**Research mobile robot with laptop shelves**

**Who needs it and why**
- University robotics groups want a guide that leads museum visitors and can be rebuilt between trials.
- Students use it hard. A mid-priced product: cost matters, but so does quick repair.
- Volume: 100 a year.

**What it carries**
- 35 kg above the base, shelves and equipment included.
- An open convertible laptop (292 x 245 mm), keyboard 1.0 to 1.35 m above the floor; a closed laptop (262 x 305 mm); two desk speakers. Up to 3 kg on each laptop shelf.
- The groups' laser scanner: 155 x 156 x 185 mm, 4.5 kg, 24 V, 20 W, with a clear 180 degree view ahead.
- A small control computer, its disk reachable with the shelves in place.
- A notice or small accessory above the scanner.

**Where it goes**
- Indoors and dry, at 0.6 m/s or more.
- At most 550 mm wide and 700 mm long; turns round within a 900 mm circle.
- Crosses 20 mm door sills; at least 50 mm free under the body.
- Complete mass under 45 kg, for two people to lift.

**Power**
- Runs 2 hours on the groups' 12 V sealed lead batteries (151 x 65 x 94 mm), changed without tools.
- Takes their 4 A charger with its 5.5 x 2.5 mm plug.

**People**
- Senses obstacles on all sides, and a touch under 10 N across its back.
- A latching emergency stop 0.9 to 1.3 m up; releasing it starts nothing.
- Withstands 100 N straight down at a rear corner, or at the middle of the top shelf's front edge, without a visible lasting bend.

**Upkeep**
- Students can move and drill the shelves with hand tools.
- Motors and tyres can be changed with hand tools.

# The design

**A tall load on a short base**

The keyboard has to be above a metre, yet the robot must turn within 900 mm. So the heavy things go low: batteries and motors in the body, the scanner and a computer box on the deck, and the laptops, speakers and stop button on a light tower. I estimate 24.2 kg for the base and 39.6 kg complete. With the full 35 kg on the deck it becomes 59.2 kg.

The sill decides the wheels. Two driven wheels and castors would turn with less effort, but a 75 mm castor needs a push of 1.9 times its load to climb 20 mm. A 220 mm wheel needs 0.7 times. Four large driven wheels it is, steered by driving the two sides against each other. The track is 400 mm and the wheelbase 268 mm; a short wheelbase on a wide track scrubs less.

**What a turn on the spot costs**

At friction 0.7 each wheel grips with 0.7 x 39.6 x 9.81 / 4 = 68 N. Sideways scrub on a 134 mm arm balances drive on a 200 mm arm, so 56 % of that grip points along the wheel: 68 x 0.56 x 0.11 m = 4.2 N m. I allow 4.3. With the full payload it is 6.26, allowed as 6.3.

One motor a side would need 2 x 4.3 / 3 = 2.9 N m from its gearhead behind a 3:1 belt, and the 51 mm spur gearhead I want gives 1.9 steadily. So there are two gearmotors a side. Each has a 32:1 gearhead and a 16-tooth pulley driving 48 teeth, 96:1 in all. At the wheel that is 0.067 x 96 x 0.73 = 4.7 N m rated and 10 at the current limit. A fully loaded turn is therefore short-time duty. At one wheel turn a second the robot does 0.69 m/s.

Each motor is 130 mm long and the drive plates stand 201 mm apart, so two can't lie end to end. I stagger left and right, which leaves 10 mm between neighbouring motor cans. One 15 mm wide, 950 mm long toothed belt a side passes both axles and both motors. An idler on its back keeps five teeth of each motor pulley in mesh. A jack screw outside the body draws the idler down. A small bearing in the axle plate carries the far end of each motor shaft, so the belt pulls between two bearings.

**Wheels that hang outside the body**

The batteries fill the space between the rear axles, so each axle is a short stub in a housing that reaches into the wheel. Its two 6002 bearings stand 41 mm apart, and the wheel's middle is 23 mm beyond the outer one. With full payload a wheel carries 144 N and scrubs with 101 N at 110 mm radius: 3.3 + 11.1 = 14.4 N m, or 43 MPa in a 15 mm shaft at the outer bearing. On an uneven floor a diagonal pair may carry everything, which doubles it to 87 MPa there and makes about 100 at the hub's keyway. The keyway's notch about doubles that, to 200, against C45's fatigue strength of some 280.

Pneumatic tyres are the only suspension. The rim halves have four bolts of their own, so one end screw frees a wheel with its tyre still inflated. The air must be let out before the halves are parted.

**Sheet, bar and boards at a hundred a year**

No mould or die pays at this volume. The body is a tub of 1.6 mm 5052 aluminium, laser-cut and bent, closed by a rear wall and a nose. This asks for plain bends, reliefs at each flange, and clinch nuts where sheet is too thin for a thread. Axles, hubs and housings are turned, and rim halves are spun.

The deck is 3 mm plate. The centrelines of the tower's rails lie 29 mm outside the tub's walls. With all 343 N on the rails, each side bends the deck with 172 x 29 = 5 N m over the 234 mm that rest on the tub: 14 MPa.

For the tower I weigh slotted aluminium profile against wood. Profile is stiffer, but it costs more and students would need its special nuts. Planed pine posts, 36 x 30 mm, and 9 mm plywood take a hand drill anywhere. Steel angles join them. The 100 N on the top shelf's front edge acts 201 mm ahead of the posts, so each post sees 10 N m, or 2.2 MPa beside a bolt hole. The shelf pivots on the post's front edge and lifts the rear angle's first bolt with 50 x 186 / 49 = 190 N, which makes about 100 MPa in that angle.

**Batteries and wiring**

Three batteries in parallel give 27 Ah. Leads with plugs would be cheap, but someone would leave one loose. Instead each battery slides through the rear door in its own lane, onto spring contacts. Foam on the door presses with 170 x 20 mm x 20 kPa = 68 N. Each battery has a 20 A fuse, ahead of a 40 A main fuse.

Power and control boards lie on the tub's floor. Motor leads run inward from the motors and drop to the boards, away from the belts. The stop button's lead follows the right post to a socket in the deck. One contact drops the motor relays and the other switches off the drivers. The relays pull in again only after the motors button is pressed.

A dropped relay brakes through a resistor, for a reason. I put the centre of mass near 0.35 m, so 0.134 / 0.35 = 0.38 g lifts the rear wheels, and locked tyres could reach 0.7 g. The resistor that keeps braking below 0.38 g has yet to be sized.

**Feeling behind, where the scanner is blind**

The scanner stands at the front of the deck with nothing ahead of it. Two arcs of eight sonar transducers look out to the front, the rear and both sides. The rear bumper has five floating stations, each on two pins and springs over a switch. Four carry rubber pads and the middle one three small buffers.

A switch closes at 1.5 mm and bottoms at 3; screw heads stop the pad at 2.5. Lower stops near the ends make a hit on the very end count: 4.35 x 25 / 65 = 1.67 mm at the switch. The carrier's sides lap the tub, so that a load on a corner goes into the tub's walls.

**Putting it together and taking it apart**

The power and control boards go into the open tub first, then axle units, idlers, drive plates and belts, and after them battery bay, rear wall and bumper. Deck, nose, runners, wheels, box, scanner and tower follow. For a motor, the nose comes off so that the deck's leads can be unplugged, and six screws free the deck with its tower. Then the idler is slackened and four screws outside the tub release the drive plate. The disk swings out on the computer box's door.

**Check against the brief**

- Width 498 mm, length 618 from the bumper to the runners' front ends, turning circle about 760: met.
- Keyboard at 1.19 m, stop button at 1.13 m: met. The button faces forward, so someone at the keyboard must reach round the shelf. That stays open: the buyer has yet to say whether a second one is needed behind.
- Ground clearance 56 mm under the runners: met. A 20 mm sill takes about 3.3 N m a wheel, and 5.0 with the full payload, which is short-time duty: met by calculation.
- Speed 0.69 m/s forward: met by calculation. Mass 39.6 kg: met on estimate, to be weighed. The full payload makes it 59.2, over the 45 allowed, so the buyer must be asked whether it comes off for lifting.
- Payload 35 kg: the drive copes, with turns as short-time duty. Local stress at the tub's bends is uncertain, so a load test decides.
- 3 kg on each laptop shelf: to be tested with the payload.
- Two hours: 27 Ah allows 13.5 A at most, less at that rate of discharge; computer and scanner take 3 to 4 A. To be tested.
- Tool-free battery change, charger plug, scanner view, disk access, accessory plate, hand-tool repair and the stop's restart rule: met. Moving and drilling the shelves by hand: met, with bolted plywood on pine.
- Obstacles on all sides: missed higher up. Sonar looks at 250 mm and the scanner at about 340, so a table top can meet the tower unseen. The tower needs transducers of its own before release, looking out to all sides. The model doesn't have them yet. Their number, heights and beams have to be worked out round the shelves, laptops and hanging leads. So has a third multiplexer board with its lead through the deck, since the two arcs fill all the channels of theirs. Driving at a table top forward and in reverse, and turning beside one, will show whether they see it. At sonar height it is to be tested: the side transducers look out between tyre and deck, and 40 degrees separate them from the next ones.
- Touch under 10 N: to be tested with the switches' own force. An end hit has 0.17 mm to spare, so the switch's tolerance must be known, or lower end stops fitted.
- 100 N at a rear corner: I expect about 3 mm of sag and a trace of set at one bend relief. A stiffener across that relief has to be worked out first. To be tested.
- 100 N at the middle of the shelf's front edge: about 100 MPa in S235 angles, which yield at 235: met by calculation. At a corner of that edge one post's angle takes nearly all of it and may bend; 4 mm angles in place of 3 have to be worked out before release.
- Cost: not costed; parts and labour must be priced before release.

Two weak spots come with the layout. A level push of 39.6 x 9.81 x 0.134 / 1.16 = 45 N at the top shelf can tip the robot forward or back, so a hard slap on the stop button rocks it. Feet that ended under the deck's nose would touch the floor at 30 degrees, and balance is lost at 29. So two runners of 30 x 6 mm aluminium bar, screwed under the tub, reach 166 mm beyond the axles at both ends and touch at 21. If the full weight with payload came down on two of their ends, 290 N on each would act 96 mm beyond the tub: 155 MPa at rest, where 6061-T6 yields at some 240. A sudden landing doubles it to 310, so thicker bars are needed: 8 mm would see 174 and leave 54 mm free. The front ends stand 40 mm ahead of the deck at ankle height, so they are round, and the controller must count its stopping distance from them. Before release a push test, also with the full payload, must show that the runners catch it. And the bumper is a sensor, not a buffer: full speed is 39.6 x 0.69² / 2 = 9.4 J, and a lip folds at about 1.4 kN, so a rigid post bends it by some 7 mm. What reaches the bumper is what the sonar has missed, so the controller must hold reversing to 0.2 m/s; neither rule is in the model yet. With the full payload that leaves 59.2 x 0.2² / 2 = 1.2 J, or under 1 mm.

design.py (build123d, millimetres) builds the pieces and their assembly, and ends with product, the parts list, where each made piece names the folder of its shop programs. Part 1 of 4:

FILE: design.py
"""Museum guide robot: a four-wheel skid-steer base with computer box, laser scanner and a wooden laptop tower.

The robot drives toward +y; its battery door, bumper and screen face -y.
"""
import math
from collections import defaultdict

from build123d import *


# ---- Sheet
SKIN, STRIP, PLATE = 1.6, 2, 3
CLEAR = {2.5: 2.6, 3: 3.4, 4: 4.5, 5: 5.5, 6: 6.6}  # holes for rivets and screws
CLINCH = {3: (4.2, 6.3, 1.5), 4: (5.4, 7.9, 2), 5: (6.4, 8.7, 2)}  # clinch nuts: shank, body, height
STANDOFF = {3: 4.2, 5: 7.1}
WASHERS = {3: (3.2, 7, 0.5), 4: (4.3, 9, 0.8), 5: (5.3, 10, 1), 6: (6.4, 12, 1.6)}  # ISO 7089
SPRING_WASHERS = {5: (5.1, 9.2, 1.2), 6: (6.1, 11.8, 1.6)}  # DIN 127, pressed flat

# ---- Body
BODY_HALF, BODY_END, BODY_FACE = 133, 216, 113  # half width, half length, half of the flat end
BODY_Y = 12  # the nose is longer than the tail
FLOOR_Z = 62  # the tub's underside
RUNNER, RUNNER_X = (600, 30, 6), 90  # bars under the tub that catch the robot when a push tips it: long, wide, thick
DECK_TOP, SONAR_HIGH, SONAR_PLAY = 277, 50, 0.5
DECK_Z = DECK_TOP - PLATE
WAIST_Z = DECK_Z - SONAR_HIGH - SKIN  # the sonar arcs stand here
SIDE_END, SIDE_HIGH_END, LAP_END = 195, 117, 178  # from the body's middle
DECK_HALF, DECK_END, DECK_ARC = 188, 248, (138, 206)
DECK_WING = (-188, 88, 128)  # the wings' rear corner, front corner and run-out
DOOR_Z, DOOR_HIGH, DOOR_HINGE_X, DOOR_JAMB_X = 102, 104, -103, 101
DOOR_GAP, KNUCKLE, LEAF = 0.5, 2, 0.8
KNUCKLE_GAP = KNUCKLE + 0.3
SONAR_APEX, SONAR_FACET, SONAR_ANGLES, SONAR_HOLE = 245, 54, (10, 30, 50), 37
BATTERY = (65, 151, 94)  # 12 V sealed lead case
BATTERY_PITCH, TRAY_Z, TRAY_FLAT = 67, 103, 200  # for cases up to 66 wide
GUIDE_T, GUIDE_Y, GUIDE_HIGH, GUIDE_SLOT = 0.5, (16, 150), 10, 2  # blades between the batteries
STRAP_W, STRAP_T, STRAP_X = 20, 1, -12  # pull loops, beside the latch
FOAM, FOAM_SHUT = 14, 10  # free, and squeezed by the door: soft EPDM sponge (2A1), 20 kPa, so 68 N on the batteries and 38 N at the latch
CAM_REACH, CAM_W, CAM_SECTOR, CAM_PIN_R, CAM_PIN_D = 28, 16, 13, 11, 3
RAMP_DEEP, RAMP_ANGLE, RAMP_SKEW = 2.4, 20, 45  # the cam's lead-in
CAM_WASHER = (3.2, 9, 0.8)  # ISO 7093 M3: keeps the cam on its spindle
WALL_Y, WALL_TOP = -22, 196  # cross wall

# ---- Wheels and drive; x is measured outward from the middle
TRACK, WHEELBASE, TYRE_D, TYRE_W, TREAD_BLOCKS = 400, 268, 220, 83, 56
AXLE_Z = TYRE_D / 2
BEAD_D, RIM_D, RIM_DEEP, RIM_BORE, RIM_BOLT_R, VALVE_Z = 100, 120, 38, 30, 26, 14  # 4 inch split rim: bead seat 100, flanges 10 high
RIM_TIE_R, VALVE_R, VALVE_D = 39, 37, 8  # the bolts that hold the halves together, and the bent TR87 valve
HOUSING_D, HOUSING_LONG, HOUSING_FLANGE_D, HOUSING_FLANGE, HOUSING_PILOT_D, HOUSING_BOLT = 42, 50.5, 70, 5, 38, 20
BEARING = (15, 32, 9)  # 6002: seats 15 k6 and 32 H7
BEARING_SPAN, BEARING_STOP_D, COLLAR_D = 41, 28, 19
BEARING_X = BODY_HALF - SKIN
AXLE_X, AXLE_LONG, AXLE_END_D = 102, 109.5, 12
CIRCLIP = (11.5, 1.1)  # DIN 471 groove for a 12 shaft
HUB_X = BEARING_X + BEARING_SPAN + BEARING[2]
HUB_LONG, HUB_FLANGE_D, HUB_FLANGE, HUB_NOSE_D, HUB_KEY_X = 30.6, 66, 9, 24, 197
HUB_RELIEF = 1  # the nose is coned back, and bears on the bearing's inner ring only
HUB_FACE = TRACK / 2 - STRIP - HUB_X
HUB_WASHER, KEY_LONG = (6.4, 25, 2), 16
KEY_DEEP = {3: 1.8, 4: 2.5, 5: 3}  # DIN 6885 keyways
DRIVE_X, PULLEY_X, PULLEY_W, SHAFT_D = 100.4, 105, 20, 10
AXLE_PLATE_X = BEARING_X - PLATE
MOTORS_AT, MOTOR_Z, MOTOR_OFFSET, MOTOR_BOLT, MOTOR_LONG = (75, -25), 216, 12, 15, 130  # staggered left and right
MOTOR_PILOT_D, PINION_BEARING = 13, (8, 16, 5)  # a 688 in the axle plate carries the end of each motor's shaft
PINION_BEARING_X = BEARING_X - 0.3 - PINION_BEARING[2]
PINION_SEAT_D, SHAFT_END_D = PINION_BEARING[1] - 0.015, PINION_BEARING[0] - 0.01  # pressed into 16 N7; the shaft's end, 8 g6, slides in
SHAFT_FLOAT = 0.7  # the shaft's shoulder stands clear of this bearing, which takes no thrust, and its end clear of the tub
PITCH, AXLE_TEETH, MOTOR_TEETH, BELT_TEETH, BELT_W = 5, 48, 16, 190, 15  # HTD 5M
BELT_BACK, BELT_LAND = 1.17, 0.57
BELT_TOOTH = ((0.7, 1.9), (1.4, 1), (1.6, 0))  # half a tooth: along, deep
IDLER_AT, IDLER_D, IDLER_W = (16, 160.3), 30, 19  # five teeth of each motor pulley are in mesh
IDLER_SLOT, IDLER_SLACK = 20, 14  # its whole travel, and how much of that slackens the belt
IDLER_SLOT_AT = (IDLER_AT[0], IDLER_AT[1] + IDLER_SLACK - IDLER_SLOT / 2)
TENON_D, TENON_FLATS, TENON_LONG = 14, 10, 2.6  # the stud's flats run in the axle plate's slot
JACK_BAR, JACK_LONG, JACK_BOLT, JACK_Z = 15, 34, 11, 121.5  # the fixed block from which a screw draws the idler down
IDLER_BLOCK, JACK_THREAD = (-20, 8), 16
IDLER_BEARING, STUD_SHOULDER, STUD_LONG = (8, 22, 7), 6.4, 23  # two 608
IDLER_GROOVE, IDLER_CLIP_T = (7.6, 0.9), 0.8  # DIN 471 groove and ring for an 8 shaft
IDLER_GROOVE_Z = STUD_SHOULDER + 2 * IDLER_BEARING[2]
PILLARS_AT = ((-63, 214), (97, 226), (-55, 254), (94, 254))  # all outside the belt

# ---- Bumper
BUMPER_Z, BUMPER_Y, BUMPER_NECK_Y, BUMPER_FACET, BUMPER_SWEEP, BUMPER_LIP = 100, -304, -261, 100, 18, 24
PAD_LONG, PAD_HIGH, PAD_THICK, PAD_Z, PAD_GAP, PAD_TRAVEL, PAD_PIN_X = 99, 19, 6, 85.5, 6, 2.5, 25
SWITCH_TRAVEL = 3  # a pad meets its stops before its switch bottoms
PAD_STOP_X, PAD_END_STOP_X = 10, 40  # high stops beside the switch, low ones at the ends: a pad hit on its end moves its switch 1.7
MIDDLE_SETBACK = PAD_GAP + STRIP  # the middle facet is a floating strip in line with its neighbours' lips; its own lip lies behind it
BUFFER_D, BUFFER_TIP_D, BUFFER_HIGH, BUFFER_PITCH = 7, 5, 6, 40  # three on the middle strip
RIB_X, RIB_LONG = 122, 184
PIN_D, PIN_HEAD_D, PIN_HEAD = 5, 8, 2
LEAD_X, LEAD_Z, LEAD_HOLE = 80, 84, 20  # the bumper's lead runs under the battery tray, through bushes that pass its plug
SILL_X, SILL_W = 45, 60  # flanges to either side of the bush
CHEEK_X = BODY_HALF + 0.3 + STRIP  # the carrier's sides lap the tub, and carry a load on a wing into its walls
CHEEK_Y, CHEEK_DEEP = (-52, 56), (16, 36)  # at a cheek's rear and front end, from the rear wall
CHEEK_HOLE, CHEEK_WINDOW = 5.8, 7  # ISO 273 coarse for M5, and the lower lap screw's way in
CHEEK_SCREW_RISE, CHEEK_FRONT_SCREW = 10, (48, -28)  # one screw above that window, one under the bearing housing

# ---- Computer box and scanner
BOX_HALF, BOX_DEEP, BOX_HIGH, BOX_CUT, BOX_Y = 131, 152, 153, 17, -207
BOX_DOOR_Z, BOX_DOOR_HIGH, BOX_HINGE_X, BOX_JAMB_X = 4, 108, -99.5, 102
BOX_RIVETS_Z, HINGE_RIVET_X = (7, 54, 101), 6.5
LID_SCREW_IN = 9
SCANNER, SCANNER_Y = (155, 156, 185), 90
CRADLE_Y, CRADLE_HIGH, CRADLE_DEEP = 46, 173, 104
SHIELD_W, SHIELD_HIGH, SHIELD_LEAN, SHIELD_Y = 136, 70, 20, 125

# ---- Tower
POST_X, POST_Y, POST_W, POST_D = 162, -55, 36, 30
RAIL_LONG, RAIL_HIGH = 306, 24
POST_Z = DECK_TOP + RAIL_HIGH
POST_IN = POST_X - POST_W / 2
BAR_Z, BAR_D, BAR_HIGH = 456, 26, 14
PACKER_D = 18
PLY, MID_Z, TOP_Z = 9, 645, 1158  # undersides of the shelves
SPEAKER_BOARD = (-180, 229, -125, 125)  # x from, to; y from, to
LAPTOP_BOARD = (-191, 191, 26, 262)
TOP_SHELF = (-180, 221, -152, 156)
BRACKET = dict(t=PLATE, r=6, wide=22, upright=203, foot=135, upright_holes=(54, 161), foot_holes=(18, 100), d=5)
SHELF_ANGLE = dict(t=PLATE, r=3, wide=20, upright=64, foot=50, upright_holes=(16, 56), foot_holes=(19, 42), d=4)
BAR_ANGLE = dict(t=STRIP, r=2, wide=16, upright=60, foot=48, upright_holes=(26, 52), foot_holes=(15, 39), d=5)
LEAD_BOLTS_Z = (1077, 1127)  # the left post's lead is tied to these
LAPTOP, LAPTOP_AT, LID_LONG, LID_THICK, LID_LEAN = (292, 245, 21), (34, 32), 224, 12, 31
NOTEBOOK, NOTEBOOK_AT, NOTEBOOK_TURN = (262, 305, 27), (-2, 88), 2
SPEAKERS_X, SPEAKER_Y, SPEAKER_LEAN = (-134, 188), -98, 14
TAPE = (50, 100, 2)
PARCEL_W, PARCEL_T, WRAP_Z, WRAP_LEAD_X, STRIPS_X = 48, 0.1, 937, -155, (-82, 136)  # parcel tape
USB, USB_HOOD = (12, 4.5, 8), (16, 8, 22)  # USB type A plug
STOP_X, STOP_FACE, STOP_FOOT, STOP_HOLE = 90, (60, 54), 30, 22.3  # IEC 60947-5-1 hole for a 22 mm button
STOP_LEAD = (POST_X + 14, POST_Y + POST_D / 2 + 2.5)  # down the far face of the right post

# ---- Boards: size, mounting holes (half pitches) and sockets
PCB = 1.6
POWER_BOARD = dict(size=(150, 110), holes=[(70, 50)], sockets={
    "battery": (0, -45), "left rear": (65, -20), "left front": (65, -8), "right rear": (-65, 8), "right front": (-65, 20),
    "motors": (-42, 47), "control": (-15, 47), "computer": (10, 47), "switch": (24, 47), "charger": (38, 47), "stop": (56, 47)})
CONTROL_BOARD = dict(size=(140, 70), holes=[(65, 30)], sockets={
    "right rear": (-52, -27), "right front": (-36, -27), "control": (-12, -27), "left front": (36, -27), "left rear": (52, -27),
    "host": (-55, -12), "reset": (-55, 2), "computer": (14, -27), "rear sonar": (53, -12), "front sonar": (53, 2), "bumper": (53, 16)})
SONAR_BOARD = dict(size=(140, 54), holes=[(65, 22)], sockets={
    "bus": (0, 21), **{k: place for k, place in enumerate(((-60, 8), (-60, -6), (-45, -21), (-18, -21), (18, -21), (45, -21), (60, -6), (60, 8)))}})
BATTERY_BOARD = dict(size=(190, 56), holes=[(88, 22), (20, 22)], sockets={"out": (0, -8)}, fuse=(2, 8), cell_fuses=[(k * BATTERY_PITCH, 19) for k in (-1, 0, 1)])
CONTACT_X, CONTACT_Z = 20, 165

UP, DOWN, RIGHT, LEFT, FORE, AFT = (0, 0, 1), (0, 0, -1), (1, 0, 0), (-1, 0, 0), (0, 1, 0), (0, -1, 0)
BOTH = (-1, 1)
ON = (Align.CENTER, Align.CENTER, Align.MIN)
UNDER = (Align.CENTER, Align.CENTER, Align.MAX)
FLIP = Rot(180, 0, 0)


def at(point, normal, along=None):
    """A place on a face, its z pointing out of the face."""
    return Plane(point, x_dir=along, z_dir=normal).location


def corners(x, y):
    return [(a * x, b * y) for a in BOTH for b in BOTH]


def mirrored(half):
    """An outline from its right half."""
    return [*half, *[(-x, y) for x, y in reversed(half) if x]]


def pitch_radius(teeth):
    return teeth * PITCH / (2 * math.pi)


def belt_wraps():
    """Each wheel that the belt passes: centre, pitch radius (negative on its back), heading on, wrap, and the run that follows."""
    wheels = [((-WHEELBASE / 2, AXLE_Z), pitch_radius(AXLE_TEETH)), ((WHEELBASE / 2, AXLE_Z), pitch_radius(AXLE_TEETH)),
              ((MOTORS_AT[0], MOTOR_Z), pitch_radius(MOTOR_TEETH)), (IDLER_AT, -IDLER_D / 2 - BELT_BACK), ((MOTORS_AT[1], MOTOR_Z), pitch_radius(MOTOR_TEETH))]
    runs = []
    for (a, ra), (b, rb) in zip(wheels, wheels[1:] + wheels[:1]):
        lean = math.asin((ra - rb) / math.dist(a, b))
        runs.append((math.atan2(b[1] - a[1], b[0] - a[0]) + lean, math.dist(a, b) * math.cos(lean)))
    return [(c, r, runs[k - 1][0], (runs[k][0] - runs[k - 1][0]) * math.copysign(1, r) % math.tau, runs[k][1]) for k, (c, r) in enumerate(wheels)]


WRAPS = belt_wraps()
WRAP_STARTS = [sum(abs(r) * wrap + run for _, r, _, wrap, run in WRAPS[:k]) for k in range(len(WRAPS) + 1)]
TOOTH_STEP = WRAP_STARTS[-1] / BELT_TEETH


def on_belt(s, out):
    """The point s along the belt's pitch line and out toward its back."""
    s %= WRAP_STARTS[-1]
    k = max(i for i in range(len(WRAPS)) if WRAP_STARTS[i] <= s)
    (x, y), r, heading, wrap, _ = WRAPS[k]
    arc = min(s - WRAP_STARTS[k], abs(r) * wrap)
    run, heading = s - WRAP_STARTS[k] - arc, heading + arc / r
    return x + (r + out) * math.sin(heading) + run * math.cos(heading), y - (r + out) * math.cos(heading) + run * math.sin(heading)


def in_mesh(k):
    """Pulley k of the belt, turned so that its grooves take the belt's teeth."""
    centre, r, heading, *_ = WRAPS[k]
    return Pos(*centre) * Rot(0, 0, math.degrees(heading + -WRAP_STARTS[k] % TOOTH_STEP / r) - 90)


def sonar_line():
    """The outer face of a sonar arc, from its left end round to its right."""
    half = [Vector(0, -SONAR_APEX)]
    for angle in map(math.radians, SONAR_ANGLES):
        half.append(half[-1] + Vector(math.cos(angle), math.sin(angle)) * min(SONAR_FACET, (BODY_HALF - half[-1].X) / math.cos(angle)))
    half.append(Vector(BODY_HALF, -SIDE_HIGH_END - 0.5))
    return [Vector(-p.X, p.Y) for p in half[:0:-1]] + half


# ---- Where the pieces stand
TUB = Pos(0, BODY_Y, FLOOR_Z)
ENDS = [TUB, TUB * Rot(0, 0, 180)]  # rear, front
DECK = Pos(0, BODY_Y, DECK_Z)
SIDES = [Rot(0, 0, 180) * Plane.YZ.location, Plane.YZ.location]  # left, right
AXLES = [side * Pos(s * WHEELBASE / 2, AXLE_Z) for side in SIDES for s in BOTH]
WALL = Pos(0, WALL_Y, FLOOR_Z + SKIN)
RUNNERS = [Pos(s * RUNNER_X, 0, FLOOR_Z) * FLIP for s in BOTH]
REAR_Y = BODY_Y - BODY_END
TRAY = Pos(0, REAR_Y + SKIN, TRAY_Z)
BATTERY_Y = REAR_Y + SKIN + FOAM_SHUT + BATTERY[1] / 2
FENCE = Pos(0, BATTERY_Y + BATTERY[1] / 2, TRAY_Z)
SONARS = [end * Pos(0, 0, WAIST_Z - FLOOR_Z) for end in ENDS]
SONAR_LINE = sonar_line()
SONAR_DISCS = [at((a + b) / 2 + Vector(0, 0, SONAR_HIGH / 2), (b - a).cross(Vector(UP)), b - a) for a, b in zip(SONAR_LINE, SONAR_LINE[1:])]
BODY_CUT = BODY_HALF - SKIN - BODY_FACE
SWITCH_PLATE = at((-BODY_FACE - BODY_CUT / 2, REAR_Y + BODY_CUT / 2, 185), (-1, -1, 0), (1, -1, 0))
MAIN_SWITCH, CHARGE_SOCKET, ROCKER = SWITCH_PLATE * Pos(0, 11), SWITCH_PLATE * Pos(0, -25), (9, 14)
BUMPER = Pos(0, REAR_Y, BUMPER_Z)
STATIONS = [at((s * 1.5 * BUMPER_FACET, BUMPER_Y, PAD_Z), AFT, RIGHT) * Rot(0, s * BUMPER_SWEEP, 0) * Pos(s * BUMPER_FACET / 2, 0) for s in BOTH]
MIDDLE = at((0, BUMPER_Y + MIDDLE_SETBACK, PAD_Z), AFT, RIGHT)
STATIONS[1:1] = [at((k * BUMPER_FACET, BUMPER_Y, PAD_Z), AFT, RIGHT) if k else MIDDLE for k in (-1, 0, 1)]
BOX = Pos(0, BOX_Y, DECK_TOP)
BOX_FRONT = BOX * Pos(0, BOX_DEEP, 0)
BOX_LID = BOX * Pos(0, 0, BOX_HIGH - SKIN)
BATTERY_DOOR = at((DOOR_HINGE_X, REAR_Y, DOOR_Z), AFT, RIGHT)
BOX_DOOR = at((BOX_HINGE_X, BOX_Y, DECK_TOP + BOX_DOOR_Z), AFT, RIGHT)
BATTERY_STOP = at((DOOR_JAMB_X, REAR_Y + SKIN, DOOR_Z), AFT, RIGHT)
BOX_STOP = at((BOX_JAMB_X, BOX_Y + SKIN, DECK_TOP + BOX_DOOR_Z), AFT, RIGHT)
BATTERY_LATCH, BOX_LATCH = at((81, REAR_Y, 163), AFT, RIGHT), at((83, BOX_Y, 348), AFT, RIGHT)
DISK_SHELF = Pos(0, BOX_Y + SKIN, 316)
COMPUTER = BOX_FRONT * at((-40, -10, 80), AFT, RIGHT)
CONVERTER = BOX_FRONT * at((85, -SKIN, 80), AFT, RIGHT)
PANEL = Pos(-45, 6, DECK_TOP)  # between box and scanner
HOST_PORT, RESET, MOTORS_BUTTON = PANEL * Pos(-16, 0), PANEL * Pos(11, 0, SKIN), PANEL * Pos(28, 0, SKIN)
STOP_BRACKET = Pos(STOP_X, TOP_SHELF[3], TOP_Z)
STOP_BUTTON = STOP_BRACKET * at((0, 0, -STOP_FACE[1] / 2), FORE, UP)  # stands out ahead of the top shelf, at hand height
STOP_SOCKET = Pos(114, 116, DECK_Z)  # beside the scanner
CRADLE = Pos(0, CRADLE_Y, DECK_TOP)
SCANNER_PLUG = Pos(13, 70, DECK_TOP + 163)
SHIELD = Pos(0, SHIELD_Y, DECK_TOP + SCANNER[2])
SHIELD_FACE = SHIELD * Rot(90 - SHIELD_LEAN, 0, 0)
POSTS = [Pos(s * POST_X, POST_Y, POST_Z) for s in BOTH]
RAILS = [post * Pos(0, 0, -RAIL_HIGH) for post in POSTS]
CROSSBAR = Pos(0, POST_Y, BAR_Z)
BRACKETS = [post * Rot(0, 0, turn) * Pos(POST_D / 2, 0) for post in POSTS for turn in (-90, 90)]
MID_ANGLES, TOP_ANGLES = [[Pos(0, 0, z - POST_Z) * place * FLIP for place in BRACKETS] for z in (MID_Z, TOP_Z)]
BAR_ANGLES = [CROSSBAR * Rot(0, 0, turn) * Pos(-POST_IN, 0, BAR_HIGH) for turn in (0, 180)]
SHELVES = [Pos(size[0], size[2], z) for size, z in ((SPEAKER_BOARD, MID_Z), (LAPTOP_BOARD, MID_Z + PLY), (TOP_SHELF, TOP_Z))]
OPEN_LAPTOP = Pos(*LAPTOP_AT, TOP_Z + PLY + TAPE[2])
LID_AXIS = (0, LAPTOP[1] / 2 - 7, LAPTOP[2] + LID_THICK / 2)
LAPTOP_LID = OPEN_LAPTOP * Pos(LID_AXIS) * Rot(90 - LID_LEAN, 0, 0)
SHUT_LAPTOP = Pos(*NOTEBOOK_AT, MID_Z + 2 * PLY + TAPE[2]) * Rot(0, 0, NOTEBOOK_TURN)
USB_PORTS = [SHUT_LAPTOP * at((-25, -NOTEBOOK[1] / 2, 13), AFT, RIGHT), SHUT_LAPTOP * at((NOTEBOOK[0] / 2, 53, 15), RIGHT, FORE),
             OPEN_LAPTOP * at((LAPTOP[0] / 2, 38, 8.5), RIGHT, FORE)]
SPEAKERS = [Pos(x, SPEAKER_Y, MID_Z + PLY) for x in SPEAKERS_X]
SPEAKER_FACE = Pos(0, -17, 72) * Rot(90 - SPEAKER_LEAN, 0, 0)
POWER_PLACE, CONTROL_PLACE = Pos(0, 62, FLOOR_Z + 10), Pos(0, 170, FLOOR_Z + 10)
SONAR_PLACES = [sonar * Pos(0, -158, 8) for sonar in SONARS]
BATTERY_PLACE = at((0, WALL_Y + SKIN - 8 - PCB, CONTACT_Z), FORE, LEFT)


def board_holes(board, place, z=PCB):
    return [place * Pos(x, y, z) for half in board["holes"] for x, y in corners(*half)]


def upright_holes(angle, places):
    return [place * at((angle["t"], 0, z), RIGHT) for place in places for z in angle["upright_holes"]]


def foot_holes(angle, places):
    return [place * Pos(x, 0, angle["t"]) for place in places for x in angle["foot_holes"]]


def behind(spots, grip):
    """The same holes, seen from the far side of a stack that is grip thick."""
    return [spot * Pos(0, 0, -grip) * FLIP for spot in spots]


# ---- Hole patterns: each spot lies under a head
HOUSING_BOLTS = [axle * Pos(x, y, BODY_HALF + HOUSING_FLANGE) for axle in AXLES for x, y in corners(HOUSING_BOLT, HOUSING_BOLT)]
PILLAR_BOLTS = [side * Pos(*p, BODY_HALF) for side in SIDES for p in PILLARS_AT]
LAP_SCREWS = [end * at((s * BODY_HALF, -LAP_END - 9, z), (s, 0, 0)) for end in ENDS for s in BOTH for z in (16, 145)]
SILL_SCREWS = [end * at((x, -BODY_END, 10), AFT) for end in ENDS for x in (-65, -35, 35, 65)]
BUMPER_SCREWS = [spot * Pos(0, 0, STRIP) for spot in SILL_SCREWS[:4]]
CHEEK_WINDOWS = [spot * Pos(0, 0, CHEEK_X - BODY_HALF) for spot in LAP_SCREWS[:4:2]]
CHEEK_LAP_SCREWS = [Pos(0, 0, CHEEK_SCREW_RISE) * spot for spot in CHEEK_WINDOWS]  # through the tub into the rear wall
CHEEK_TUB_SCREWS = [BUMPER * at((s * CHEEK_X, *CHEEK_FRONT_SCREW), (s, 0, 0)) for s in BOTH]
CHEEK_GRIP = CHEEK_X - BODY_HALF + SKIN
WALL_SCREWS = [at((s * BODY_HALF, WALL_Y + 11, z), (s, 0, 0)) for s in BOTH for z in (84, 104)]  # through loose spacers, which come out to let a belt pass
WALL_FOOT_SCREWS = [at((x, WALL_Y + 11, FLOOR_Z), DOWN) for x in (-60, 0, 60)]
RUNNER_SCREWS = [at((s * RUNNER_X, y, FLOOR_Z - RUNNER[2]), DOWN) for s in BOTH for y in (10, 100)]  # far from the tub's ends, over which a runner levers, and clear of the cross wall's way in
JACKS = [side * Pos(IDLER_AT[0], JACK_Z, BODY_HALF) for side in SIDES]
JACK_BOLTS = [jack * Pos(s * JACK_BOLT, 0, JACK_BAR) for jack in JACKS for s in BOTH]
JACK_SCREWS = [jack * at((0, -JACK_BAR / 2, JACK_BAR / 2), AFT) for jack in JACKS]
GUIDE_STUDS = [TRAY * Pos(0, y) for y in (30, 136)]
TRAY_FRONT_SCREWS = [at((s * 30, WALL_Y + SKIN, TRAY_Z - 11), FORE) for s in BOTH]
FENCE_RIVETS = [FENCE * Pos(s * 70, 11, SKIN) for s in BOTH]
TRAY_REAR_SCREWS = [at((s * PAD_PIN_X, REAR_Y - STRIP, PAD_Z + 1), AFT) for s in BOTH]  # they tie the bumper back; the key goes through its middle lip
SONAR_SCREWS = [sonar * Pos(s * 36, 10 - BODY_END, SKIN) for sonar in SONARS for s in BOTH]
DECK_SCREWS = [DECK * Pos(s * (BODY_HALF + 7.5), y, PLATE) for s in BOTH for y in (-106, 0, 106)]  # inside the rails: the deck lifts with its tower
PANEL_SCREWS = [PANEL * Pos(s * 44, 0, SKIN) for s in BOTH]
PORT_POST_X, UNC_4_40 = 12.5, (2.84, 0.635)  # DE-9 screw locks: diameter and pitch
PORT_POSTS = [HOST_PORT * Pos(s * PORT_POST_X, 0, SKIN) for s in BOTH]
SWITCH_SCREWS = [MAIN_SWITCH * Pos(0, s * 14, SKIN) for s in BOTH]
PAD_END_STOPS = [station * Pos(s * PAD_END_STOP_X, 0) for station in STATIONS for s in BOTH]
PAD_STOPS = [station * Pos(s * PAD_STOP_X, 0) for s in BOTH[::-1] for station in STATIONS if s > 0 or station is not MIDDLE]
STRIP_STOP = MIDDLE * Pos(-PAD_STOP_X, 0, PAD_GAP) * FLIP  # the middle strip carries its left stop itself, head toward the lip
BOX_FOOT_SCREWS = [BOX * Pos(s * (BOX_HALF - 21), y, SKIN) for s in BOTH for y in (62, 106)]
BOX_SIDE_SCREWS = [BOX * at((s * BOX_HALF, BOX_DEEP - 30, z), (s, 0, 0)) for s in BOTH for z in (40, 128)]
LID_SCREWS = [BOX_LID * Pos(x, y, SKIN) for x, y in [*[(x, LID_SCREW_IN) for x in (-90, 0, 90)], *[(s * (BOX_HALF - LID_SCREW_IN), y) for s in BOTH for y in (43, 134)],
                                                     *[(s * 15, BOX_DEEP - LID_SCREW_IN) for s in BOTH]]]
JAMB_RIVETS, LEAF_RIVETS = [[BOX_DOOR * Pos(s * HINGE_RIVET_X, z) for z in BOX_RIVETS_Z] for s in BOTH]
STOP_RIVETS = [BOX_STOP * Pos(5, z, SKIN) for z in BOX_RIVETS_Z]
DISK_RIVETS = [DISK_SHELF * at((x, -SKIN, 10), AFT) for x in (-70, 0, 70)]
DISK_HOLES, DISK_THREAD = corners(38.3, 30.9), 3  # SFF-8201, 2.5 inch drive
DISK = DISK_SHELF * Pos(0, 47, SKIN)
DISK_SCREWS = behind([DISK * Pos(p) for p in DISK_HOLES], SKIN)
COMPUTER_HOLES, CONVERTER_HOLES = corners(69, 47), [(0, -24), (0, 24)]
CONVERTER_SCREWS = behind([CONVERTER * Pos(p) for p in CONVERTER_HOLES], SKIN)
CRADLE_SCREWS = [CRADLE * Pos(s * (SCANNER[0] / 2 + 13), y, STRIP) for s in BOTH for y in (22, 92)]
SCANNER_HOLES = [(s, 40, z) for s in BOTH for z in (55, 95)]
SCANNER_SCREWS = [at((s * (SCANNER[0] / 2 + STRIP), SCANNER_Y + y, DECK_TOP + z), (s, 0, 0)) for s, y, z in SCANNER_HOLES]
SHIELD_HOLES = [(s * 45, 36) for s in BOTH]
SHIELD_SCREWS = [SHIELD * Pos(x, y, STRIP) for x, y in SHIELD_HOLES]
SHIELD_STUDS = [SHIELD_FACE * Pos(0, y) for y in (16, 38, 54)]
RAIL_BOLTS, BRACKET_BOLTS = foot_holes(BRACKET, BRACKETS), upright_holes(BRACKET, BRACKETS[::2])
MID_POST_BOLTS, TOP_POST_BOLTS = [upright_holes(SHELF_ANGLE, angles[::2]) for angles in (MID_ANGLES, TOP_ANGLES)]
MID_SHELF_BOLTS, TOP_SHELF_BOLTS = [behind(foot_holes(SHELF_ANGLE, angles), PLATE + PLY) for angles in (MID_ANGLES, TOP_ANGLES)]
BOARD_BOLTS = [Pos(s * 110, y, MID_Z + 2 * PLY) for s in BOTH for y in (45, 105)]
STOP_BOLTS = [STOP_BRACKET * Pos(s * 21, -14, PLY) for s in BOTH]
BAR_BOLTS = foot_holes(BAR_ANGLE, BAR_ANGLES)
BAR_POST_BOLTS = behind(upright_holes(BAR_ANGLE, BAR_ANGLES), STRIP + POST_W)
LEAD_BOLTS = [at((-POST_X - POST_W / 2, POST_Y, z), LEFT) for z in LEAD_BOLTS_Z]
REAR_GROMMET, WALL_GROMMET = at((0, REAR_Y, LEAD_Z), AFT), at((84, WALL_Y, LEAD_Z), AFT)
DECK_GROMMET, BOX_GROMMET, LID_GROMMET = Pos(23, -100, DECK_TOP), BOX_FRONT * at((50, 0, 20), FORE), BOX_LID * Pos(-80, 33, SKIN)


# ---- Features that many pieces share
def bent(points, t, r):
    """The section of a bent sheet: one face runs through points, the metal lies to its left, r is the inside radius."""
    face = [Vector(p) for p in points]
    lefts = [Vector(UP).cross(b - a).normalized() for a, b in zip(face, face[1:])]
    other = [p + (a + b) * (t / (1 + a.dot(b))) for p, a, b in zip(face, lefts[:1] + lefts, lefts + lefts[-1:])]
    with BuildSketch(mode=Mode.PRIVATE) as section:
        Polygon(*face, *other[::-1], align=None)
        for p, q, a, b in zip(face[1:], other[1:], lefts, lefts[1:]):
            outer, inner = (p, q) if a.cross(b).Z > 0 else (q, p)
            fillet(section.vertices().sort_by_distance(inner)[0], r)
            fillet(section.vertices().sort_by_distance(outer)[0], r + t)
    return section.sketch


def fold(plane, points, t, long, r=None):
    """Adds a bent sheet whose section lies in plane."""
    extrude(plane * bent(points, t, r or t), amount=long, dir=plane.z_dir)


def flange(corner, back, out, wide, leg, t):
    """Adds a square flange with its bend reliefs. corner: the middle of its outer corner; back: toward the sheet; out: along the leg."""
    plane = Plane(corner, x_dir=back, z_dir=Vector(back).cross(Vector(out)))
    with Locations(plane):
        Box(2.5 * t, t, wide + 2 * t, align=(Align.MIN, Align.MIN, Align.CENTER), mode=Mode.SUBTRACT)
    fold(plane.offset(-wide / 2), [(0, leg), (0, 0), (3 * t, 0)], t, wide)


def drill(place, spots, d, deep):
    """Cuts the holes of a pattern in the piece that stands at place."""
    with Locations(*[place.inverse() * spot for spot in spots]):
        Cylinder(d / 2, deep, align=UNDER, mode=Mode.SUBTRACT)


def countersink(place, spots, size, deep):
    """Holes for ISO 10642 heads."""
    with Locations(*[place.inverse() * spot for spot in spots]):
        CounterSinkHole(CLEAR[size] / 2, 1.12 * size, deep, 90)


def block(x, y, z, mode=Mode.ADD):
    """A box between the given limits."""
    with Locations((min(x), min(y), min(z))):
        Box(abs(x[1] - x[0]), abs(y[1] - y[0]), abs(z[1] - z[0]), align=Align.MIN, mode=mode)


def disc(d, z0, z1, centre=(0, 0), mode=Mode.ADD):
    """An upright cylinder between two heights."""
    with Locations((*centre, min(z0, z1))):
        Cylinder(d / 2, abs(z1 - z0), align=ON, mode=mode)


def turned(profile):
    """Adds a body of revolution; profile lists (diameter, z)."""
    with BuildSketch(Plane.XZ, mode=Mode.PRIVATE) as section:
        Polygon(*[(d / 2, z) for d, z in profile], align=None)
    revolve(section.sketch.faces(), Axis.Z)


# ---- Body
def make_tub():
    high, waist, inner = DECK_Z - FLOOR_Z, WAIST_Z - FLOOR_Z, BODY_HALF - 2 * SKIN - 0.2
    tip, cut = BODY_END - SKIN - 0.2, BODY_END - BODY_CUT - 1
    with BuildPart() as tub:
        with BuildSketch():
            Polygon(*mirrored([(BODY_FACE - 1, -tip), (inner, -cut), (inner, cut), (BODY_FACE - 1, tip)]), align=None)
        extrude(amount=SKIN)
        fold(Plane.XZ.offset(-SIDE_END), [(-BODY_HALF, high), (-BODY_HALF, 0), (BODY_HALF, 0), (BODY_HALF, high)], SKIN, 2 * SIDE_END)
        for s in BOTH:
            block((-BODY_HALF, BODY_HALF), (s * SIDE_HIGH_END, s * BODY_END), (waist, high), Mode.SUBTRACT)
            flange((s * (BODY_HALF - SKIN), 0, high), DOWN, (s, 0, 0), 2 * SIDE_HIGH_END, 19, SKIN)
            flange((s * SILL_X, SKIN - BODY_END, 0), FORE, UP, SILL_W, 17, SKIN)
        block((SILL_W / 2 - SILL_X, SILL_X - SILL_W / 2), (-BODY_END, 3.5 * SKIN - BODY_END), (0, SKIN), Mode.SUBTRACT)
        flange((0, BODY_END - SKIN, 0), AFT, UP, 2 * SILL_X + SILL_W, 17, SKIN)
        drill(TUB, [axle * Pos(0, 0, BODY_HALF) for axle in AXLES], HOUSING_PILOT_D, SKIN)
        drill(TUB, HOUSING_BOLTS + PILLAR_BOLTS + CHEEK_LAP_SCREWS, CLEAR[5], 8)
        drill(TUB, CHEEK_TUB_SCREWS, CLINCH[5][0], CHEEK_GRIP)
        drill(TUB, RUNNER_SCREWS, CLINCH[5][0], RUNNER[2] + SKIN)
        with BuildSketch(*[Plane(TUB.inverse() * side * Pos(*IDLER_SLOT_AT, BODY_HALF)) for side in SIDES]):
            SlotCenterToCenter(IDLER_SLOT, CLEAR[5], rotation=90)
        extrude(amount=-SKIN, mode=Mode.SUBTRACT)
        drill(TUB, WALL_SCREWS + JACK_BOLTS, CLEAR[4], JACK_BAR + SKIN)
        drill(TUB, LAP_SCREWS + WALL_FOOT_SCREWS, CLEAR[3], SKIN)
        drill(TUB, SILL_SCREWS, CLINCH[4][0], 2 * SKIN)
        drill(TUB, DECK_SCREWS, CLINCH[3][0], PLATE + SKIN)
        drill(TUB, board_holes(POWER_BOARD, POWER_PLACE) + board_holes(CONTROL_BOARD, CONTROL_PLACE), STANDOFF[3], 12)
    return tub.part


def end_wall():
    """Adds the wall with cut corners that closes either end of the tub."""
    high, x = WAIST_Z - FLOOR_Z, BODY_HALF - SKIN
    half = [(BODY_FACE, -BODY_END), (x, BODY_CUT - BODY_END), (x, -LAP_END)]
    fold(Plane.XY, [(-a, b) for a, b in half[::-1]] + half, SKIN, high)
    block((-x, x), (-SIDE_END - 0.3, 0), (0, 2.5 * SKIN), Mode.SUBTRACT)
    flange((0, -BODY_END, high), DOWN, FORE, 100, 18, SKIN)
    drill(TUB, LAP_SCREWS[:4] + SONAR_SCREWS[:2], CLINCH[3][0], 2 * SKIN)
    drill(TUB, SILL_SCREWS[:4], CLEAR[4], SKIN)


def make_rear_wall():
    with BuildPart() as wall:
        end_wall()
        block((DOOR_HINGE_X - KNUCKLE_GAP, DOOR_JAMB_X), (-BODY_END, SKIN - BODY_END), (DOOR_Z - FLOOR_Z, DOOR_Z - FLOOR_Z + DOOR_HIGH), Mode.SUBTRACT)
        with Locations(TUB.inverse() * MAIN_SWITCH):
            Box(*ROCKER, 4 * SKIN, mode=Mode.SUBTRACT)
        drill(TUB, SWITCH_SCREWS, CLEAR[3], 3 * SKIN)
        drill(TUB, [CHARGE_SOCKET * Pos(0, 0, SKIN)], 8.2, 3 * SKIN)
        drill(TUB, [REAR_GROMMET], LEAD_HOLE, SKIN)
        drill(TUB, TRAY_REAR_SCREWS, CLEAR[4], STRIP + SKIN)
        drill(TUB, CHEEK_LAP_SCREWS, CLINCH[5][0], CHEEK_GRIP + SKIN)
    return wall.part


def make_nose():
    with BuildPart() as nose:
        end_wall()
        with BuildSketch(Plane.XZ.offset(BODY_END)):
            with Locations((0, 50), (0, 115)), GridLocations(12, 0, 11, 1):
                SlotOverall(36, 4, rotation=90)  # vents for the bridges
        extrude(amount=-SKIN, mode=Mode.SUBTRACT)
    return nose.part


def make_runner():
    with BuildPart() as runner:
        with BuildSketch():
            SlotOverall(RUNNER[0], RUNNER[1], rotation=90)
        extrude(amount=RUNNER[2])
        countersink(RUNNERS[0], RUNNER_SCREWS[:2], 5, RUNNER[2])
    return runner.part


def make_deck():
    x, y = DECK_ARC
    with BuildPart() as deck:
        with BuildSketch() as outline:
            with BuildLine():
                for s in BOTH:
                    ThreePointArc((-x, s * y), (0, s * DECK_END), (x, s * y))
                    Polyline((s * x, -y), (s * DECK_HALF, DECK_WING[0]), (s * DECK_HALF, DECK_WING[1]), (s * x, DECK_WING[2]), (s * x, y))
            make_face()
            fillet([v for v in outline.vertices() if v.Y > 1 - y], 12)
        extrude(amount=PLATE)
        with BuildSketch(Plane(DECK.inverse() * PANEL)):
            RectangleRounded(72, 24, 4)
        extrude(amount=-PLATE, mode=Mode.SUBTRACT)
        countersink(DECK, DECK_SCREWS, 3, PLATE)
        drill(DECK, PANEL_SCREWS, CLINCH[3][0], 6)
        drill(DECK, BOX_FOOT_SCREWS + CRADLE_SCREWS, CLINCH[4][0], 6)
        drill(DECK, RAIL_BOLTS, CLINCH[5][0], 40)
        drill(DECK, [DECK_GROMMET], 20, PLATE)
        drill(DECK, [STOP_SOCKET * Pos(0, 0, PLATE)], 12.2, PLATE)  # GX12 socket
    return deck.part


def make_axle_plate(seat=PINION_SEAT_D):  # stiffens the side wall and shuts the bearings in
    reach = WHEELBASE / 2 + 30
    with BuildPart() as plate:
        with BuildSketch() as outline:
            Polygon((-reach, 78), (reach, 78), (reach, 142), (104, 215), (104, 264), (-65, 264), (-reach, 142), align=None)
            fillet(outline.vertices(), 6)
            with Locations((-58, 140), (68, 140)):
                RectangleRounded(52, 80, 15, mode=Mode.SUBTRACT)
            with Locations(*[(s * WHEELBASE / 2, AXLE_Z) for s in BOTH]):
                Circle(BEARING_STOP_D / 2, mode=Mode.SUBTRACT)
                with Locations(*corners(HOUSING_BOLT, HOUSING_BOLT)):
                    Circle(CLINCH[5][0] / 2, mode=Mode.SUBTRACT)
            with Locations(*PILLARS_AT):
                Circle(CLEAR[5] / 2, mode=Mode.SUBTRACT)
            with Locations(*[(y, MOTOR_Z) for y in MOTORS_AT]):
                Circle(seat / 2, mode=Mode.SUBTRACT)
            with Locations(IDLER_SLOT_AT):
                RectangleRounded(TENON_FLATS + 0.3, IDLER_SLOT + TENON_D, 2, mode=Mode.SUBTRACT)
        extrude(amount=PLATE)
        drill(SIDES[0] * Pos(0, 0, AXLE_PLATE_X), JACK_BOLTS[:2], CLINCH[4][0], JACK_BAR + SKIN + PLATE)
        for side, spots in zip(SIDES, (WALL_SCREWS[:2], WALL_SCREWS[2:])):
            drill(side * Pos(0, 0, AXLE_PLATE_X), spots, CLEAR[4], SKIN + PLATE)
    return plate.part


def make_drive_plate():  # carries one side's two gearmotors, and draws out over the cross wall and the batteries
    with BuildPart() as plate:
        with BuildSketch() as outline:
            Polygon((-73, 203), (105, 203), (105, 265), (-73, 265), align=None)
            fillet(outline.vertices(), 6)
            with Locations(*PILLARS_AT):
                Circle(STANDOFF[5] / 2, mode=Mode.SUBTRACT)
            with Locations(*[(y, MOTOR_Z) for y in MOTORS_AT]):
                Circle(MOTOR_PILOT_D / 2 + 0.1, mode=Mode.SUBTRACT)
        extrude(amount=PLATE)
        countersink(Pos(), [Pos(y + a, MOTOR_Z + MOTOR_OFFSET + b, PLATE) for y in MOTORS_AT for a, b in corners(MOTOR_BOLT, MOTOR_BOLT)], 3, PLATE)
    return plate.part


def make_cross_wall():
    high = WALL_TOP - FLOOR_Z - SKIN
    with BuildPart() as wall:
        block((0.2 - DRIVE_X, DRIVE_X - 0.2), (0, SKIN), (0.2, high))
        flange((0, 0, 0), UP, FORE, 140, 18, SKIN)
        for s in BOTH:
            flange((s * DRIVE_X, 0, 62), (-s, 0, 0), FORE, 100, 19, SKIN)
        with BuildSketch(Plane(WALL.inverse() * BATTERY_PLACE)):  # the fuses and the plug stand through it
            RectangleRounded(32, 34, 5)
            with Locations(*BATTERY_BOARD["cell_fuses"]):
                RectangleRounded(20, 12, 2)
        extrude(amount=12, mode=Mode.SUBTRACT)
        drill(WALL, behind(board_holes(BATTERY_BOARD, BATTERY_PLACE), PCB), STANDOFF[3], 10)
        drill(WALL, TRAY_FRONT_SCREWS, CLEAR[3], SKIN)
        drill(WALL, WALL_SCREWS, CLINCH[4][0], BODY_HALF - DRIVE_X + SKIN)
        drill(WALL, WALL_FOOT_SCREWS, CLINCH[3][0], 2 * SKIN)
        drill(WALL, [WALL_GROMMET], LEAD_HOLE, SKIN)
    return wall.part

def make_battery_tray():
    long, half, axle = WALL_Y - REAR_Y - SKIN, TRAY_FLAT / 2 + 2 * SKIN, -WHEELBASE / 2 - TRAY.position.Y
    with BuildPart() as tray:
        fold(Plane.XZ.offset(0.2 - long), [(-half, 22), (-half, -SKIN), (half, -SKIN), (half, 22)], SKIN, long - 0.4)
        for s in BOTH:
            block((s * (half - 2.5 * SKIN), s * half), (0, 12), (-SKIN, 22), Mode.SUBTRACT)  # room for hinge and stop
            block((s * (AXLE_X - 6), s * half), (axle - 42, axle + 42), (-SKIN, 22), Mode.SUBTRACT)  # a belt comes off its pulley through here
            with Locations((s * BATTERY_PITCH / 2, sum(GUIDE_Y) / 2)):
                Box(GUIDE_SLOT, GUIDE_Y[1] - GUIDE_Y[0] + 1, SKIN, align=UNDER, mode=Mode.SUBTRACT)
        block((-half, half), (0, 2.5 * SKIN), (-SKIN, 0), Mode.SUBTRACT)
        for s in BOTH:
            flange((s * SILL_X, 0, 0), FORE, DOWN, SILL_W, 23.5, SKIN)
        flange((0, long, 0), AFT, DOWN, 110, 19, SKIN)
        drill(TRAY, TRAY_FRONT_SCREWS, CLINCH[3][0], 2 * SKIN)
        drill(TRAY, TRAY_REAR_SCREWS, CLINCH[4][0], STRIP + 2 * SKIN)
        drill(TRAY, FENCE_RIVETS, CLEAR[2.5], 2 * SKIN)
        drill(TRAY, GUIDE_STUDS, 4, SKIN)
    return tray.part


def make_battery_guide():  # lies under the tray; its blades stand through the floor and give each battery its lane
    half, under, (start, end) = (BATTERY_PITCH + GUIDE_T) / 2, -SKIN - GUIDE_T, GUIDE_Y
    with BuildPart() as guide:
        fold(Plane.XZ.offset(-end), [(-half, GUIDE_HIGH), (-half, under), (half, under), (half, GUIDE_HIGH)], GUIDE_T, end - start)
        fillet(guide.edges().filter_by(Axis.X).group_by(Axis.Z)[-1], 6)
        drill(TRAY, GUIDE_STUDS, CLEAR[4], SKIN + GUIDE_T)
    return guide.part


def make_battery_fence():  # sets the contacts' squeeze and keeps the batteries off the board
    wide = 180
    with BuildPart() as fence:
        fold(Plane.YZ.offset(-wide / 2), [(0, 14), (0, 0), (18, 0)], SKIN, wide)
        drill(FENCE, FENCE_RIVETS, CLEAR[2.5], SKIN)
    return fence.part


def cam_pin(latch):
    """The clinched stud that ends a latch's quarter turn; its flush head lies under the lever."""
    return latch * Pos(0, -CAM_PIN_R)


def door_panel(wide, high):
    """Adds a door; its origin is the hinge line at the sill, on the outer face."""
    block((KNUCKLE_GAP, wide - DOOR_GAP), (DOOR_GAP, high - DOOR_GAP), (-SKIN, 0))


def make_battery_door():
    with BuildPart() as door:
        door_panel(DOOR_JAMB_X - DOOR_HINGE_X, DOOR_HIGH)
        fillet(door.edges().filter_by(Axis.Z), 1.5)
        drill(BATTERY_DOOR, [BATTERY_LATCH], 6.4, SKIN)
        drill(BATTERY_DOOR, [cam_pin(BATTERY_LATCH)], CAM_PIN_D, SKIN)
    return door.part


def make_battery_door_stop():  # lies behind the jamb; only its lug, above the batteries, stands in the opening
    top = DOOR_HIGH + 4
    with BuildPart() as stop:
        with BuildSketch() as outline:
            Polygon((0, 30), (10, 30), (10, top), (-5, top), (-5, top - 10), (0, top - 10), align=None)
            fillet(outline.vertices(), 1.5)
        extrude(amount=-SKIN)
    return stop.part


def make_door_foam():  # presses the batteries against the fence; drawn at its free thickness
    with BuildPart() as foam:
        with BuildSketch():
            RectangleRounded(170, 20, 3)
        extrude(amount=-FOAM)
    return foam.part


RAMP = Pos(CAM_REACH - CAM_W / 2, 0) * Rot(0, 0, -RAMP_SKEW) * Pos(CAM_W / 2, 0, -RAMP_DEEP)  # the foot of the lead-in, where the cam first meets the door stop


def make_latch_cam(ground=True):
    with BuildPart() as cam:
        with BuildSketch():
            Circle(CAM_SECTOR)
            with Locations((CAM_PIN_D / 2, CAM_PIN_D / 2)):
                Rectangle(CAM_REACH, CAM_REACH, align=Align.MAX, mode=Mode.SUBTRACT)  # the pin runs in this quarter
            with Locations((CAM_REACH / 2 - CAM_W / 4, 0)):
                SlotOverall(CAM_REACH + CAM_W / 2, CAM_W)
            with BuildSketch(mode=Mode.SUBTRACT):
                Circle(3.1)
                Rectangle(7, 4.6, mode=Mode.INTERSECT)
        extrude(amount=-PLATE)
        if ground:
            split(bisect_by=Plane(RAMP * Rot(0, RAMP_ANGLE, 0)), keep=Keep.BOTTOM)
    return cam.part


def make_switch_plate():
    with BuildPart() as plate:
        with BuildSketch():
            RectangleRounded(23, 73, 6)
            with Locations(SWITCH_PLATE.inverse() * MAIN_SWITCH):
                Rectangle(*ROCKER, mode=Mode.SUBTRACT)
        extrude(amount=SKIN)
        drill(SWITCH_PLATE, SWITCH_SCREWS, CLEAR[3], 2 * SKIN)
        drill(SWITCH_PLATE, [CHARGE_SOCKET * Pos(0, 0, SKIN)], 8.2, 2 * SKIN)
    return plate.part


def make_control_panel():
    with BuildPart() as panel:
        with BuildSketch():
            RectangleRounded(100, 36, 5)
            with Locations(PANEL.inverse() * HOST_PORT):
                RectangleRounded(20.5, 11.4, 3.4, mode=Mode.SUBTRACT)  # IEC 60807-3 size E, mounted from behind
                SlotCenterToCenter(2 * PORT_POST_X, 3.1, mode=Mode.SUBTRACT)
        extrude(amount=SKIN)
        drill(PANEL, PANEL_SCREWS, CLEAR[3], SKIN)
        drill(PANEL, [RESET, MOTORS_BUTTON], 7.2, SKIN)
    return panel.part


def make_sonar_floor():
    with BuildPart() as floor:
        with BuildSketch():
            Polygon(*SONAR_LINE, align=None)
            Polygon(*mirrored([(BODY_FACE, -BODY_END), (BODY_HALF, BODY_HALF - BODY_FACE - BODY_END), (BODY_HALF, -SIDE_HIGH_END - 10)]), align=None)
        extrude(amount=SKIN)
        drill(SONARS[0], SONAR_SCREWS[:2], CLEAR[3], SKIN)
        drill(SONARS[0], board_holes(SONAR_BOARD, SONAR_PLACES[0]), STANDOFF[3], 10)
    return floor.part


def make_sonar_band():
    with BuildPart() as band:
        fold(Plane.XY, SONAR_LINE, SKIN, SONAR_HIGH - SONAR_PLAY)
        with Locations(*SONAR_DISCS):
            Cylinder(SONAR_HOLE / 2, 4 * SKIN, mode=Mode.SUBTRACT)
    return band.part


# ---- Bumper
def cheek_outline():
    (rear, front), (toe, deep), top = CHEEK_Y, CHEEK_DEEP, -2.5 * STRIP
    with BuildSketch(mode=Mode.PRIVATE) as outline:
        Polygon((rear, top), (rear, -toe), (0, -deep), (front, -deep), (front, top), align=None)
        with Locations((-WHEELBASE / 2 - REAR_Y, AXLE_Z - BUMPER_Z)):
            Circle(HOUSING_FLANGE_D / 2 + 1.5, mode=Mode.SUBTRACT)
        fillet([v for v in outline.vertices() if v.X > rear], 4)
    return outline.sketch


def make_bumper_carrier():
    sweep, face, neck = math.radians(BUMPER_SWEEP), BUMPER_Y - REAR_Y, BUMPER_NECK_Y - REAR_Y
    tip = ((1.5 + math.cos(sweep)) * BUMPER_FACET, face + BUMPER_FACET * math.sin(sweep))
    with BuildPart() as carrier:
        with BuildSketch():
            Polygon(*mirrored([(1.5 * BUMPER_FACET, face), tip, (tip[0] - (neck - tip[1]) * math.tan(sweep), neck), (BODY_HALF, neck),
                               (BODY_HALF, BODY_HALF - BODY_FACE - 0.6), (BODY_FACE + 0.2, -0.4)]), align=None)
        extrude(amount=-STRIP)
        fillet([e for e in carrier.edges().filter_by(Axis.Z) if abs(abs(e.center().X) - BODY_HALF) + abs(e.center().Y - neck) < 1], 8)
        fillet([e for e in carrier.edges().filter_by(Axis.Z) if abs(e.center().X) > 2 * BUMPER_FACET and abs(e.center().Y - neck) < 1], 5)
        block((-BUMPER_FACET / 2, BUMPER_FACET / 2), (face, face + MIDDLE_SETBACK), (-STRIP, 0), Mode.SUBTRACT)  # room for the middle strip to float
        for station in STATIONS:
            plane = Plane(BUMPER.inverse() * station * Pos(0, BUMPER_Z - PAD_Z))
            flange(plane.origin, -plane.z_dir, DOWN, BUMPER_FACET - 2 * STRIP, BUMPER_LIP, STRIP)
        for s in BOTH:
            block((s * (1.5 * BUMPER_FACET - STRIP), s * (1.5 * BUMPER_FACET + 1.2)), (face + 5, face + 7), (-STRIP, 0), Mode.SUBTRACT)  # relief between two lips
            flange((s * CHEEK_X, CHEEK_Y[0] / 2, 0), (-s, 0, 0), DOWN, -CHEEK_Y[0], CHEEK_DEEP[0], STRIP)
            disc(STRIP, -STRIP, 0, (s * (CHEEK_X - 2.5 * STRIP), CHEEK_Y[0] - STRIP / 2), Mode.SUBTRACT)  # the relief at the wing's root ends round
            extrude(Plane.YZ.offset(s * CHEEK_X) * cheek_outline(), amount=STRIP, dir=(-s, 0, 0))
            flange((s * SILL_X, 0, 0), AFT, DOWN, SILL_W, 36, STRIP)
            disc(4, -STRIP, 0, (s * 26, -50), Mode.SUBTRACT)
        with BuildSketch():
            with Locations((0, -17)):
                RectangleRounded(42, 11, 3)  # opening over the lead
        extrude(amount=-STRIP, mode=Mode.SUBTRACT)
        drill(BUMPER, STATIONS, 7.2, STRIP + 1)
        drill(BUMPER, [station * Pos(s * PAD_PIN_X, 0) for station in STATIONS for s in BOTH], PIN_D + 0.4, STRIP + 1)
        drill(BUMPER, PAD_STOPS + PAD_END_STOPS, CLINCH[3][0], STRIP + 1)
        drill(BUMPER, BUMPER_SCREWS + TRAY_REAR_SCREWS, CLEAR[4], STRIP)
        drill(BUMPER, CHEEK_LAP_SCREWS + CHEEK_TUB_SCREWS, CHEEK_HOLE, STRIP)
        drill(BUMPER, CHEEK_WINDOWS, CHEEK_WINDOW, STRIP)
        drill(BUMPER, [BUMPER_PLUG], CLEAR[3], STRIP)
    return carrier.part


def make_bumper_rib():  # carries a wing across the gap between two lips
    with BuildPart() as rib:
        fold(Plane.YZ.offset(-RIB_LONG / 2), [(0, -20), (0, 0), (-13, 0)], STRIP, RIB_LONG)
        fillet(rib.edges().filter_by(Axis.Y).group_by(Axis.Z)[0], 5)
    return rib.part


def pad_outline(hole):
    with BuildSketch(mode=Mode.PRIVATE) as outline:
        RectangleRounded(PAD_LONG, PAD_HIGH, 1.5)
        with GridLocations(2 * PAD_PIN_X, 0, 2, 1):
            Circle(hole / 2, mode=Mode.SUBTRACT)
    return outline.sketch


def make_bumper_strip():
    with BuildPart() as strip:
        extrude(pad_outline(CLEAR[3]), amount=STRIP)
    return strip.part


def make_middle_strip():
    with BuildPart() as strip:
        with BuildSketch():
            with Locations((0, BUMPER_Z - BUMPER_LIP / 2 - PAD_Z)):
                RectangleRounded(BUMPER_FACET - 2 * STRIP, BUMPER_LIP, 1.5)
            with GridLocations(2 * PAD_PIN_X, 0, 2, 1):
                Circle(CLEAR[3] / 2, mode=Mode.SUBTRACT)
            with Locations((-PAD_STOP_X, 0)):
                Circle(CLINCH[3][0] / 2, mode=Mode.SUBTRACT)
        extrude(amount=STRIP)
    return strip.part


def make_bumper_pad():
    with BuildPart() as pad:
        extrude(pad_outline(7), amount=PAD_THICK)
    return pad.part


BUMPER_PLUG = Pos(-8, -286, BUMPER_Z)  # its screw keeps two thicknesses from the middle lip's bend
PIN_LONG = STRIP + PAD_GAP
PIN_PROFILE = [(PIN_HEAD_D, -PIN_HEAD), (PIN_HEAD_D, 0), (PIN_D, 0), (PIN_D, PIN_LONG - 0.3), (PIN_D - 0.6, PIN_LONG)]


def make_bumper_pin():
    with BuildPart() as pin:
        turned([(3, -PIN_HEAD), *PIN_PROFILE, (3, PIN_LONG)])
    return pin.part


SPRING_D, SPRING_WIRE, SPRING_FREE = 6.8, 0.4, 9


def make_bumper_spring():
    return make_ring(SPRING_D - 2 * SPRING_WIRE, SPRING_D, PAD_GAP)


# ---- Axles and wheels
SEAT_FROM = PULLEY_X + PULLEY_W - AXLE_X
COLLAR = (BEARING_X + BEARING[2] - AXLE_X, BEARING_X + BEARING_SPAN - AXLE_X)
SEAT_D, SLIP_D, END_D = BEARING[0] + 0.01, BEARING[0] - 0.03, AXLE_END_D - 0.03
AXLE_PROFILE = [(END_D - 1, 0), (END_D, 0.5), (END_D, SEAT_FROM), (SEAT_D - 1, SEAT_FROM), (SEAT_D, SEAT_FROM + 1), (SEAT_D, COLLAR[0]), (COLLAR_D, COLLAR[0]),
                (COLLAR_D, COLLAR[1]), (SEAT_D, COLLAR[1]), (SEAT_D, HUB_X - AXLE_X - 0.5), (SLIP_D, HUB_X - AXLE_X), (SLIP_D, AXLE_LONG - 1), (SLIP_D - 1.2, AXLE_LONG)]
KEYWAYS = ((4, AXLE_END_D, PULLEY_X + PULLEY_W / 2), (5, BEARING[0], HUB_KEY_X))  # key, shaft, x
AXLE_THREAD, AXLE_HOLE = 16, 20


def make_axle():
    groove = PULLEY_X - AXLE_X
    with BuildPart() as axle:
        turned([(0, 0), *AXLE_PROFILE, (6, AXLE_LONG), (6, AXLE_LONG - AXLE_THREAD), (5, AXLE_LONG - AXLE_THREAD), (5, AXLE_LONG - AXLE_HOLE), (0, AXLE_LONG - AXLE_HOLE - 1.5)])
        with BuildSketch(Plane.XY.offset(groove)):
            Circle(AXLE_END_D)
            Circle(CIRCLIP[0] / 2, mode=Mode.SUBTRACT)
        extrude(amount=-CIRCLIP[1], mode=Mode.SUBTRACT)
        for key, shaft, x in KEYWAYS:
            with BuildSketch(Plane.YZ.offset(shaft / 2 - KEY_DEEP[key])):
                with Locations((0, x - AXLE_X)):
                    SlotOverall(KEY_LONG, key, rotation=90)
            extrude(amount=key, mode=Mode.SUBTRACT)
    return axle.part


HOUSING_SEAT = BEARING_SPAN + BEARING[2] + 0.1 - SKIN
HOUSING_PILOT = SKIN - 0.1
HOUSING_OUTSIDE = [(HOUSING_PILOT_D - 1, -HOUSING_PILOT), (HOUSING_PILOT_D - 0.3, 0.4 - HOUSING_PILOT), (HOUSING_PILOT_D - 0.3, 0), (HOUSING_FLANGE_D - 1, 0), (HOUSING_FLANGE_D, 0.5),
                   (HOUSING_FLANGE_D, HOUSING_FLANGE - 0.5), (HOUSING_FLANGE_D - 1, HOUSING_FLANGE), (HOUSING_D + 2, HOUSING_FLANGE), (HOUSING_D, HOUSING_FLANGE + 1),
                   (HOUSING_D, HOUSING_LONG - 1), (HOUSING_D - 2, HOUSING_LONG)]
HOUSING_INSIDE = [(BEARING_STOP_D, HOUSING_LONG), (BEARING_STOP_D, HOUSING_SEAT), (BEARING[1], HOUSING_SEAT), (BEARING[1], 0.6 - HOUSING_PILOT), (BEARING[1] + 1, -HOUSING_PILOT)]


def make_bearing_housing():
    with BuildPart() as housing:
        turned(HOUSING_OUTSIDE + HOUSING_INSIDE)
        for centre in corners(HOUSING_BOLT, HOUSING_BOLT):
            disc(CLEAR[5], 0, HOUSING_FLANGE, centre, Mode.SUBTRACT)
    return housing.part
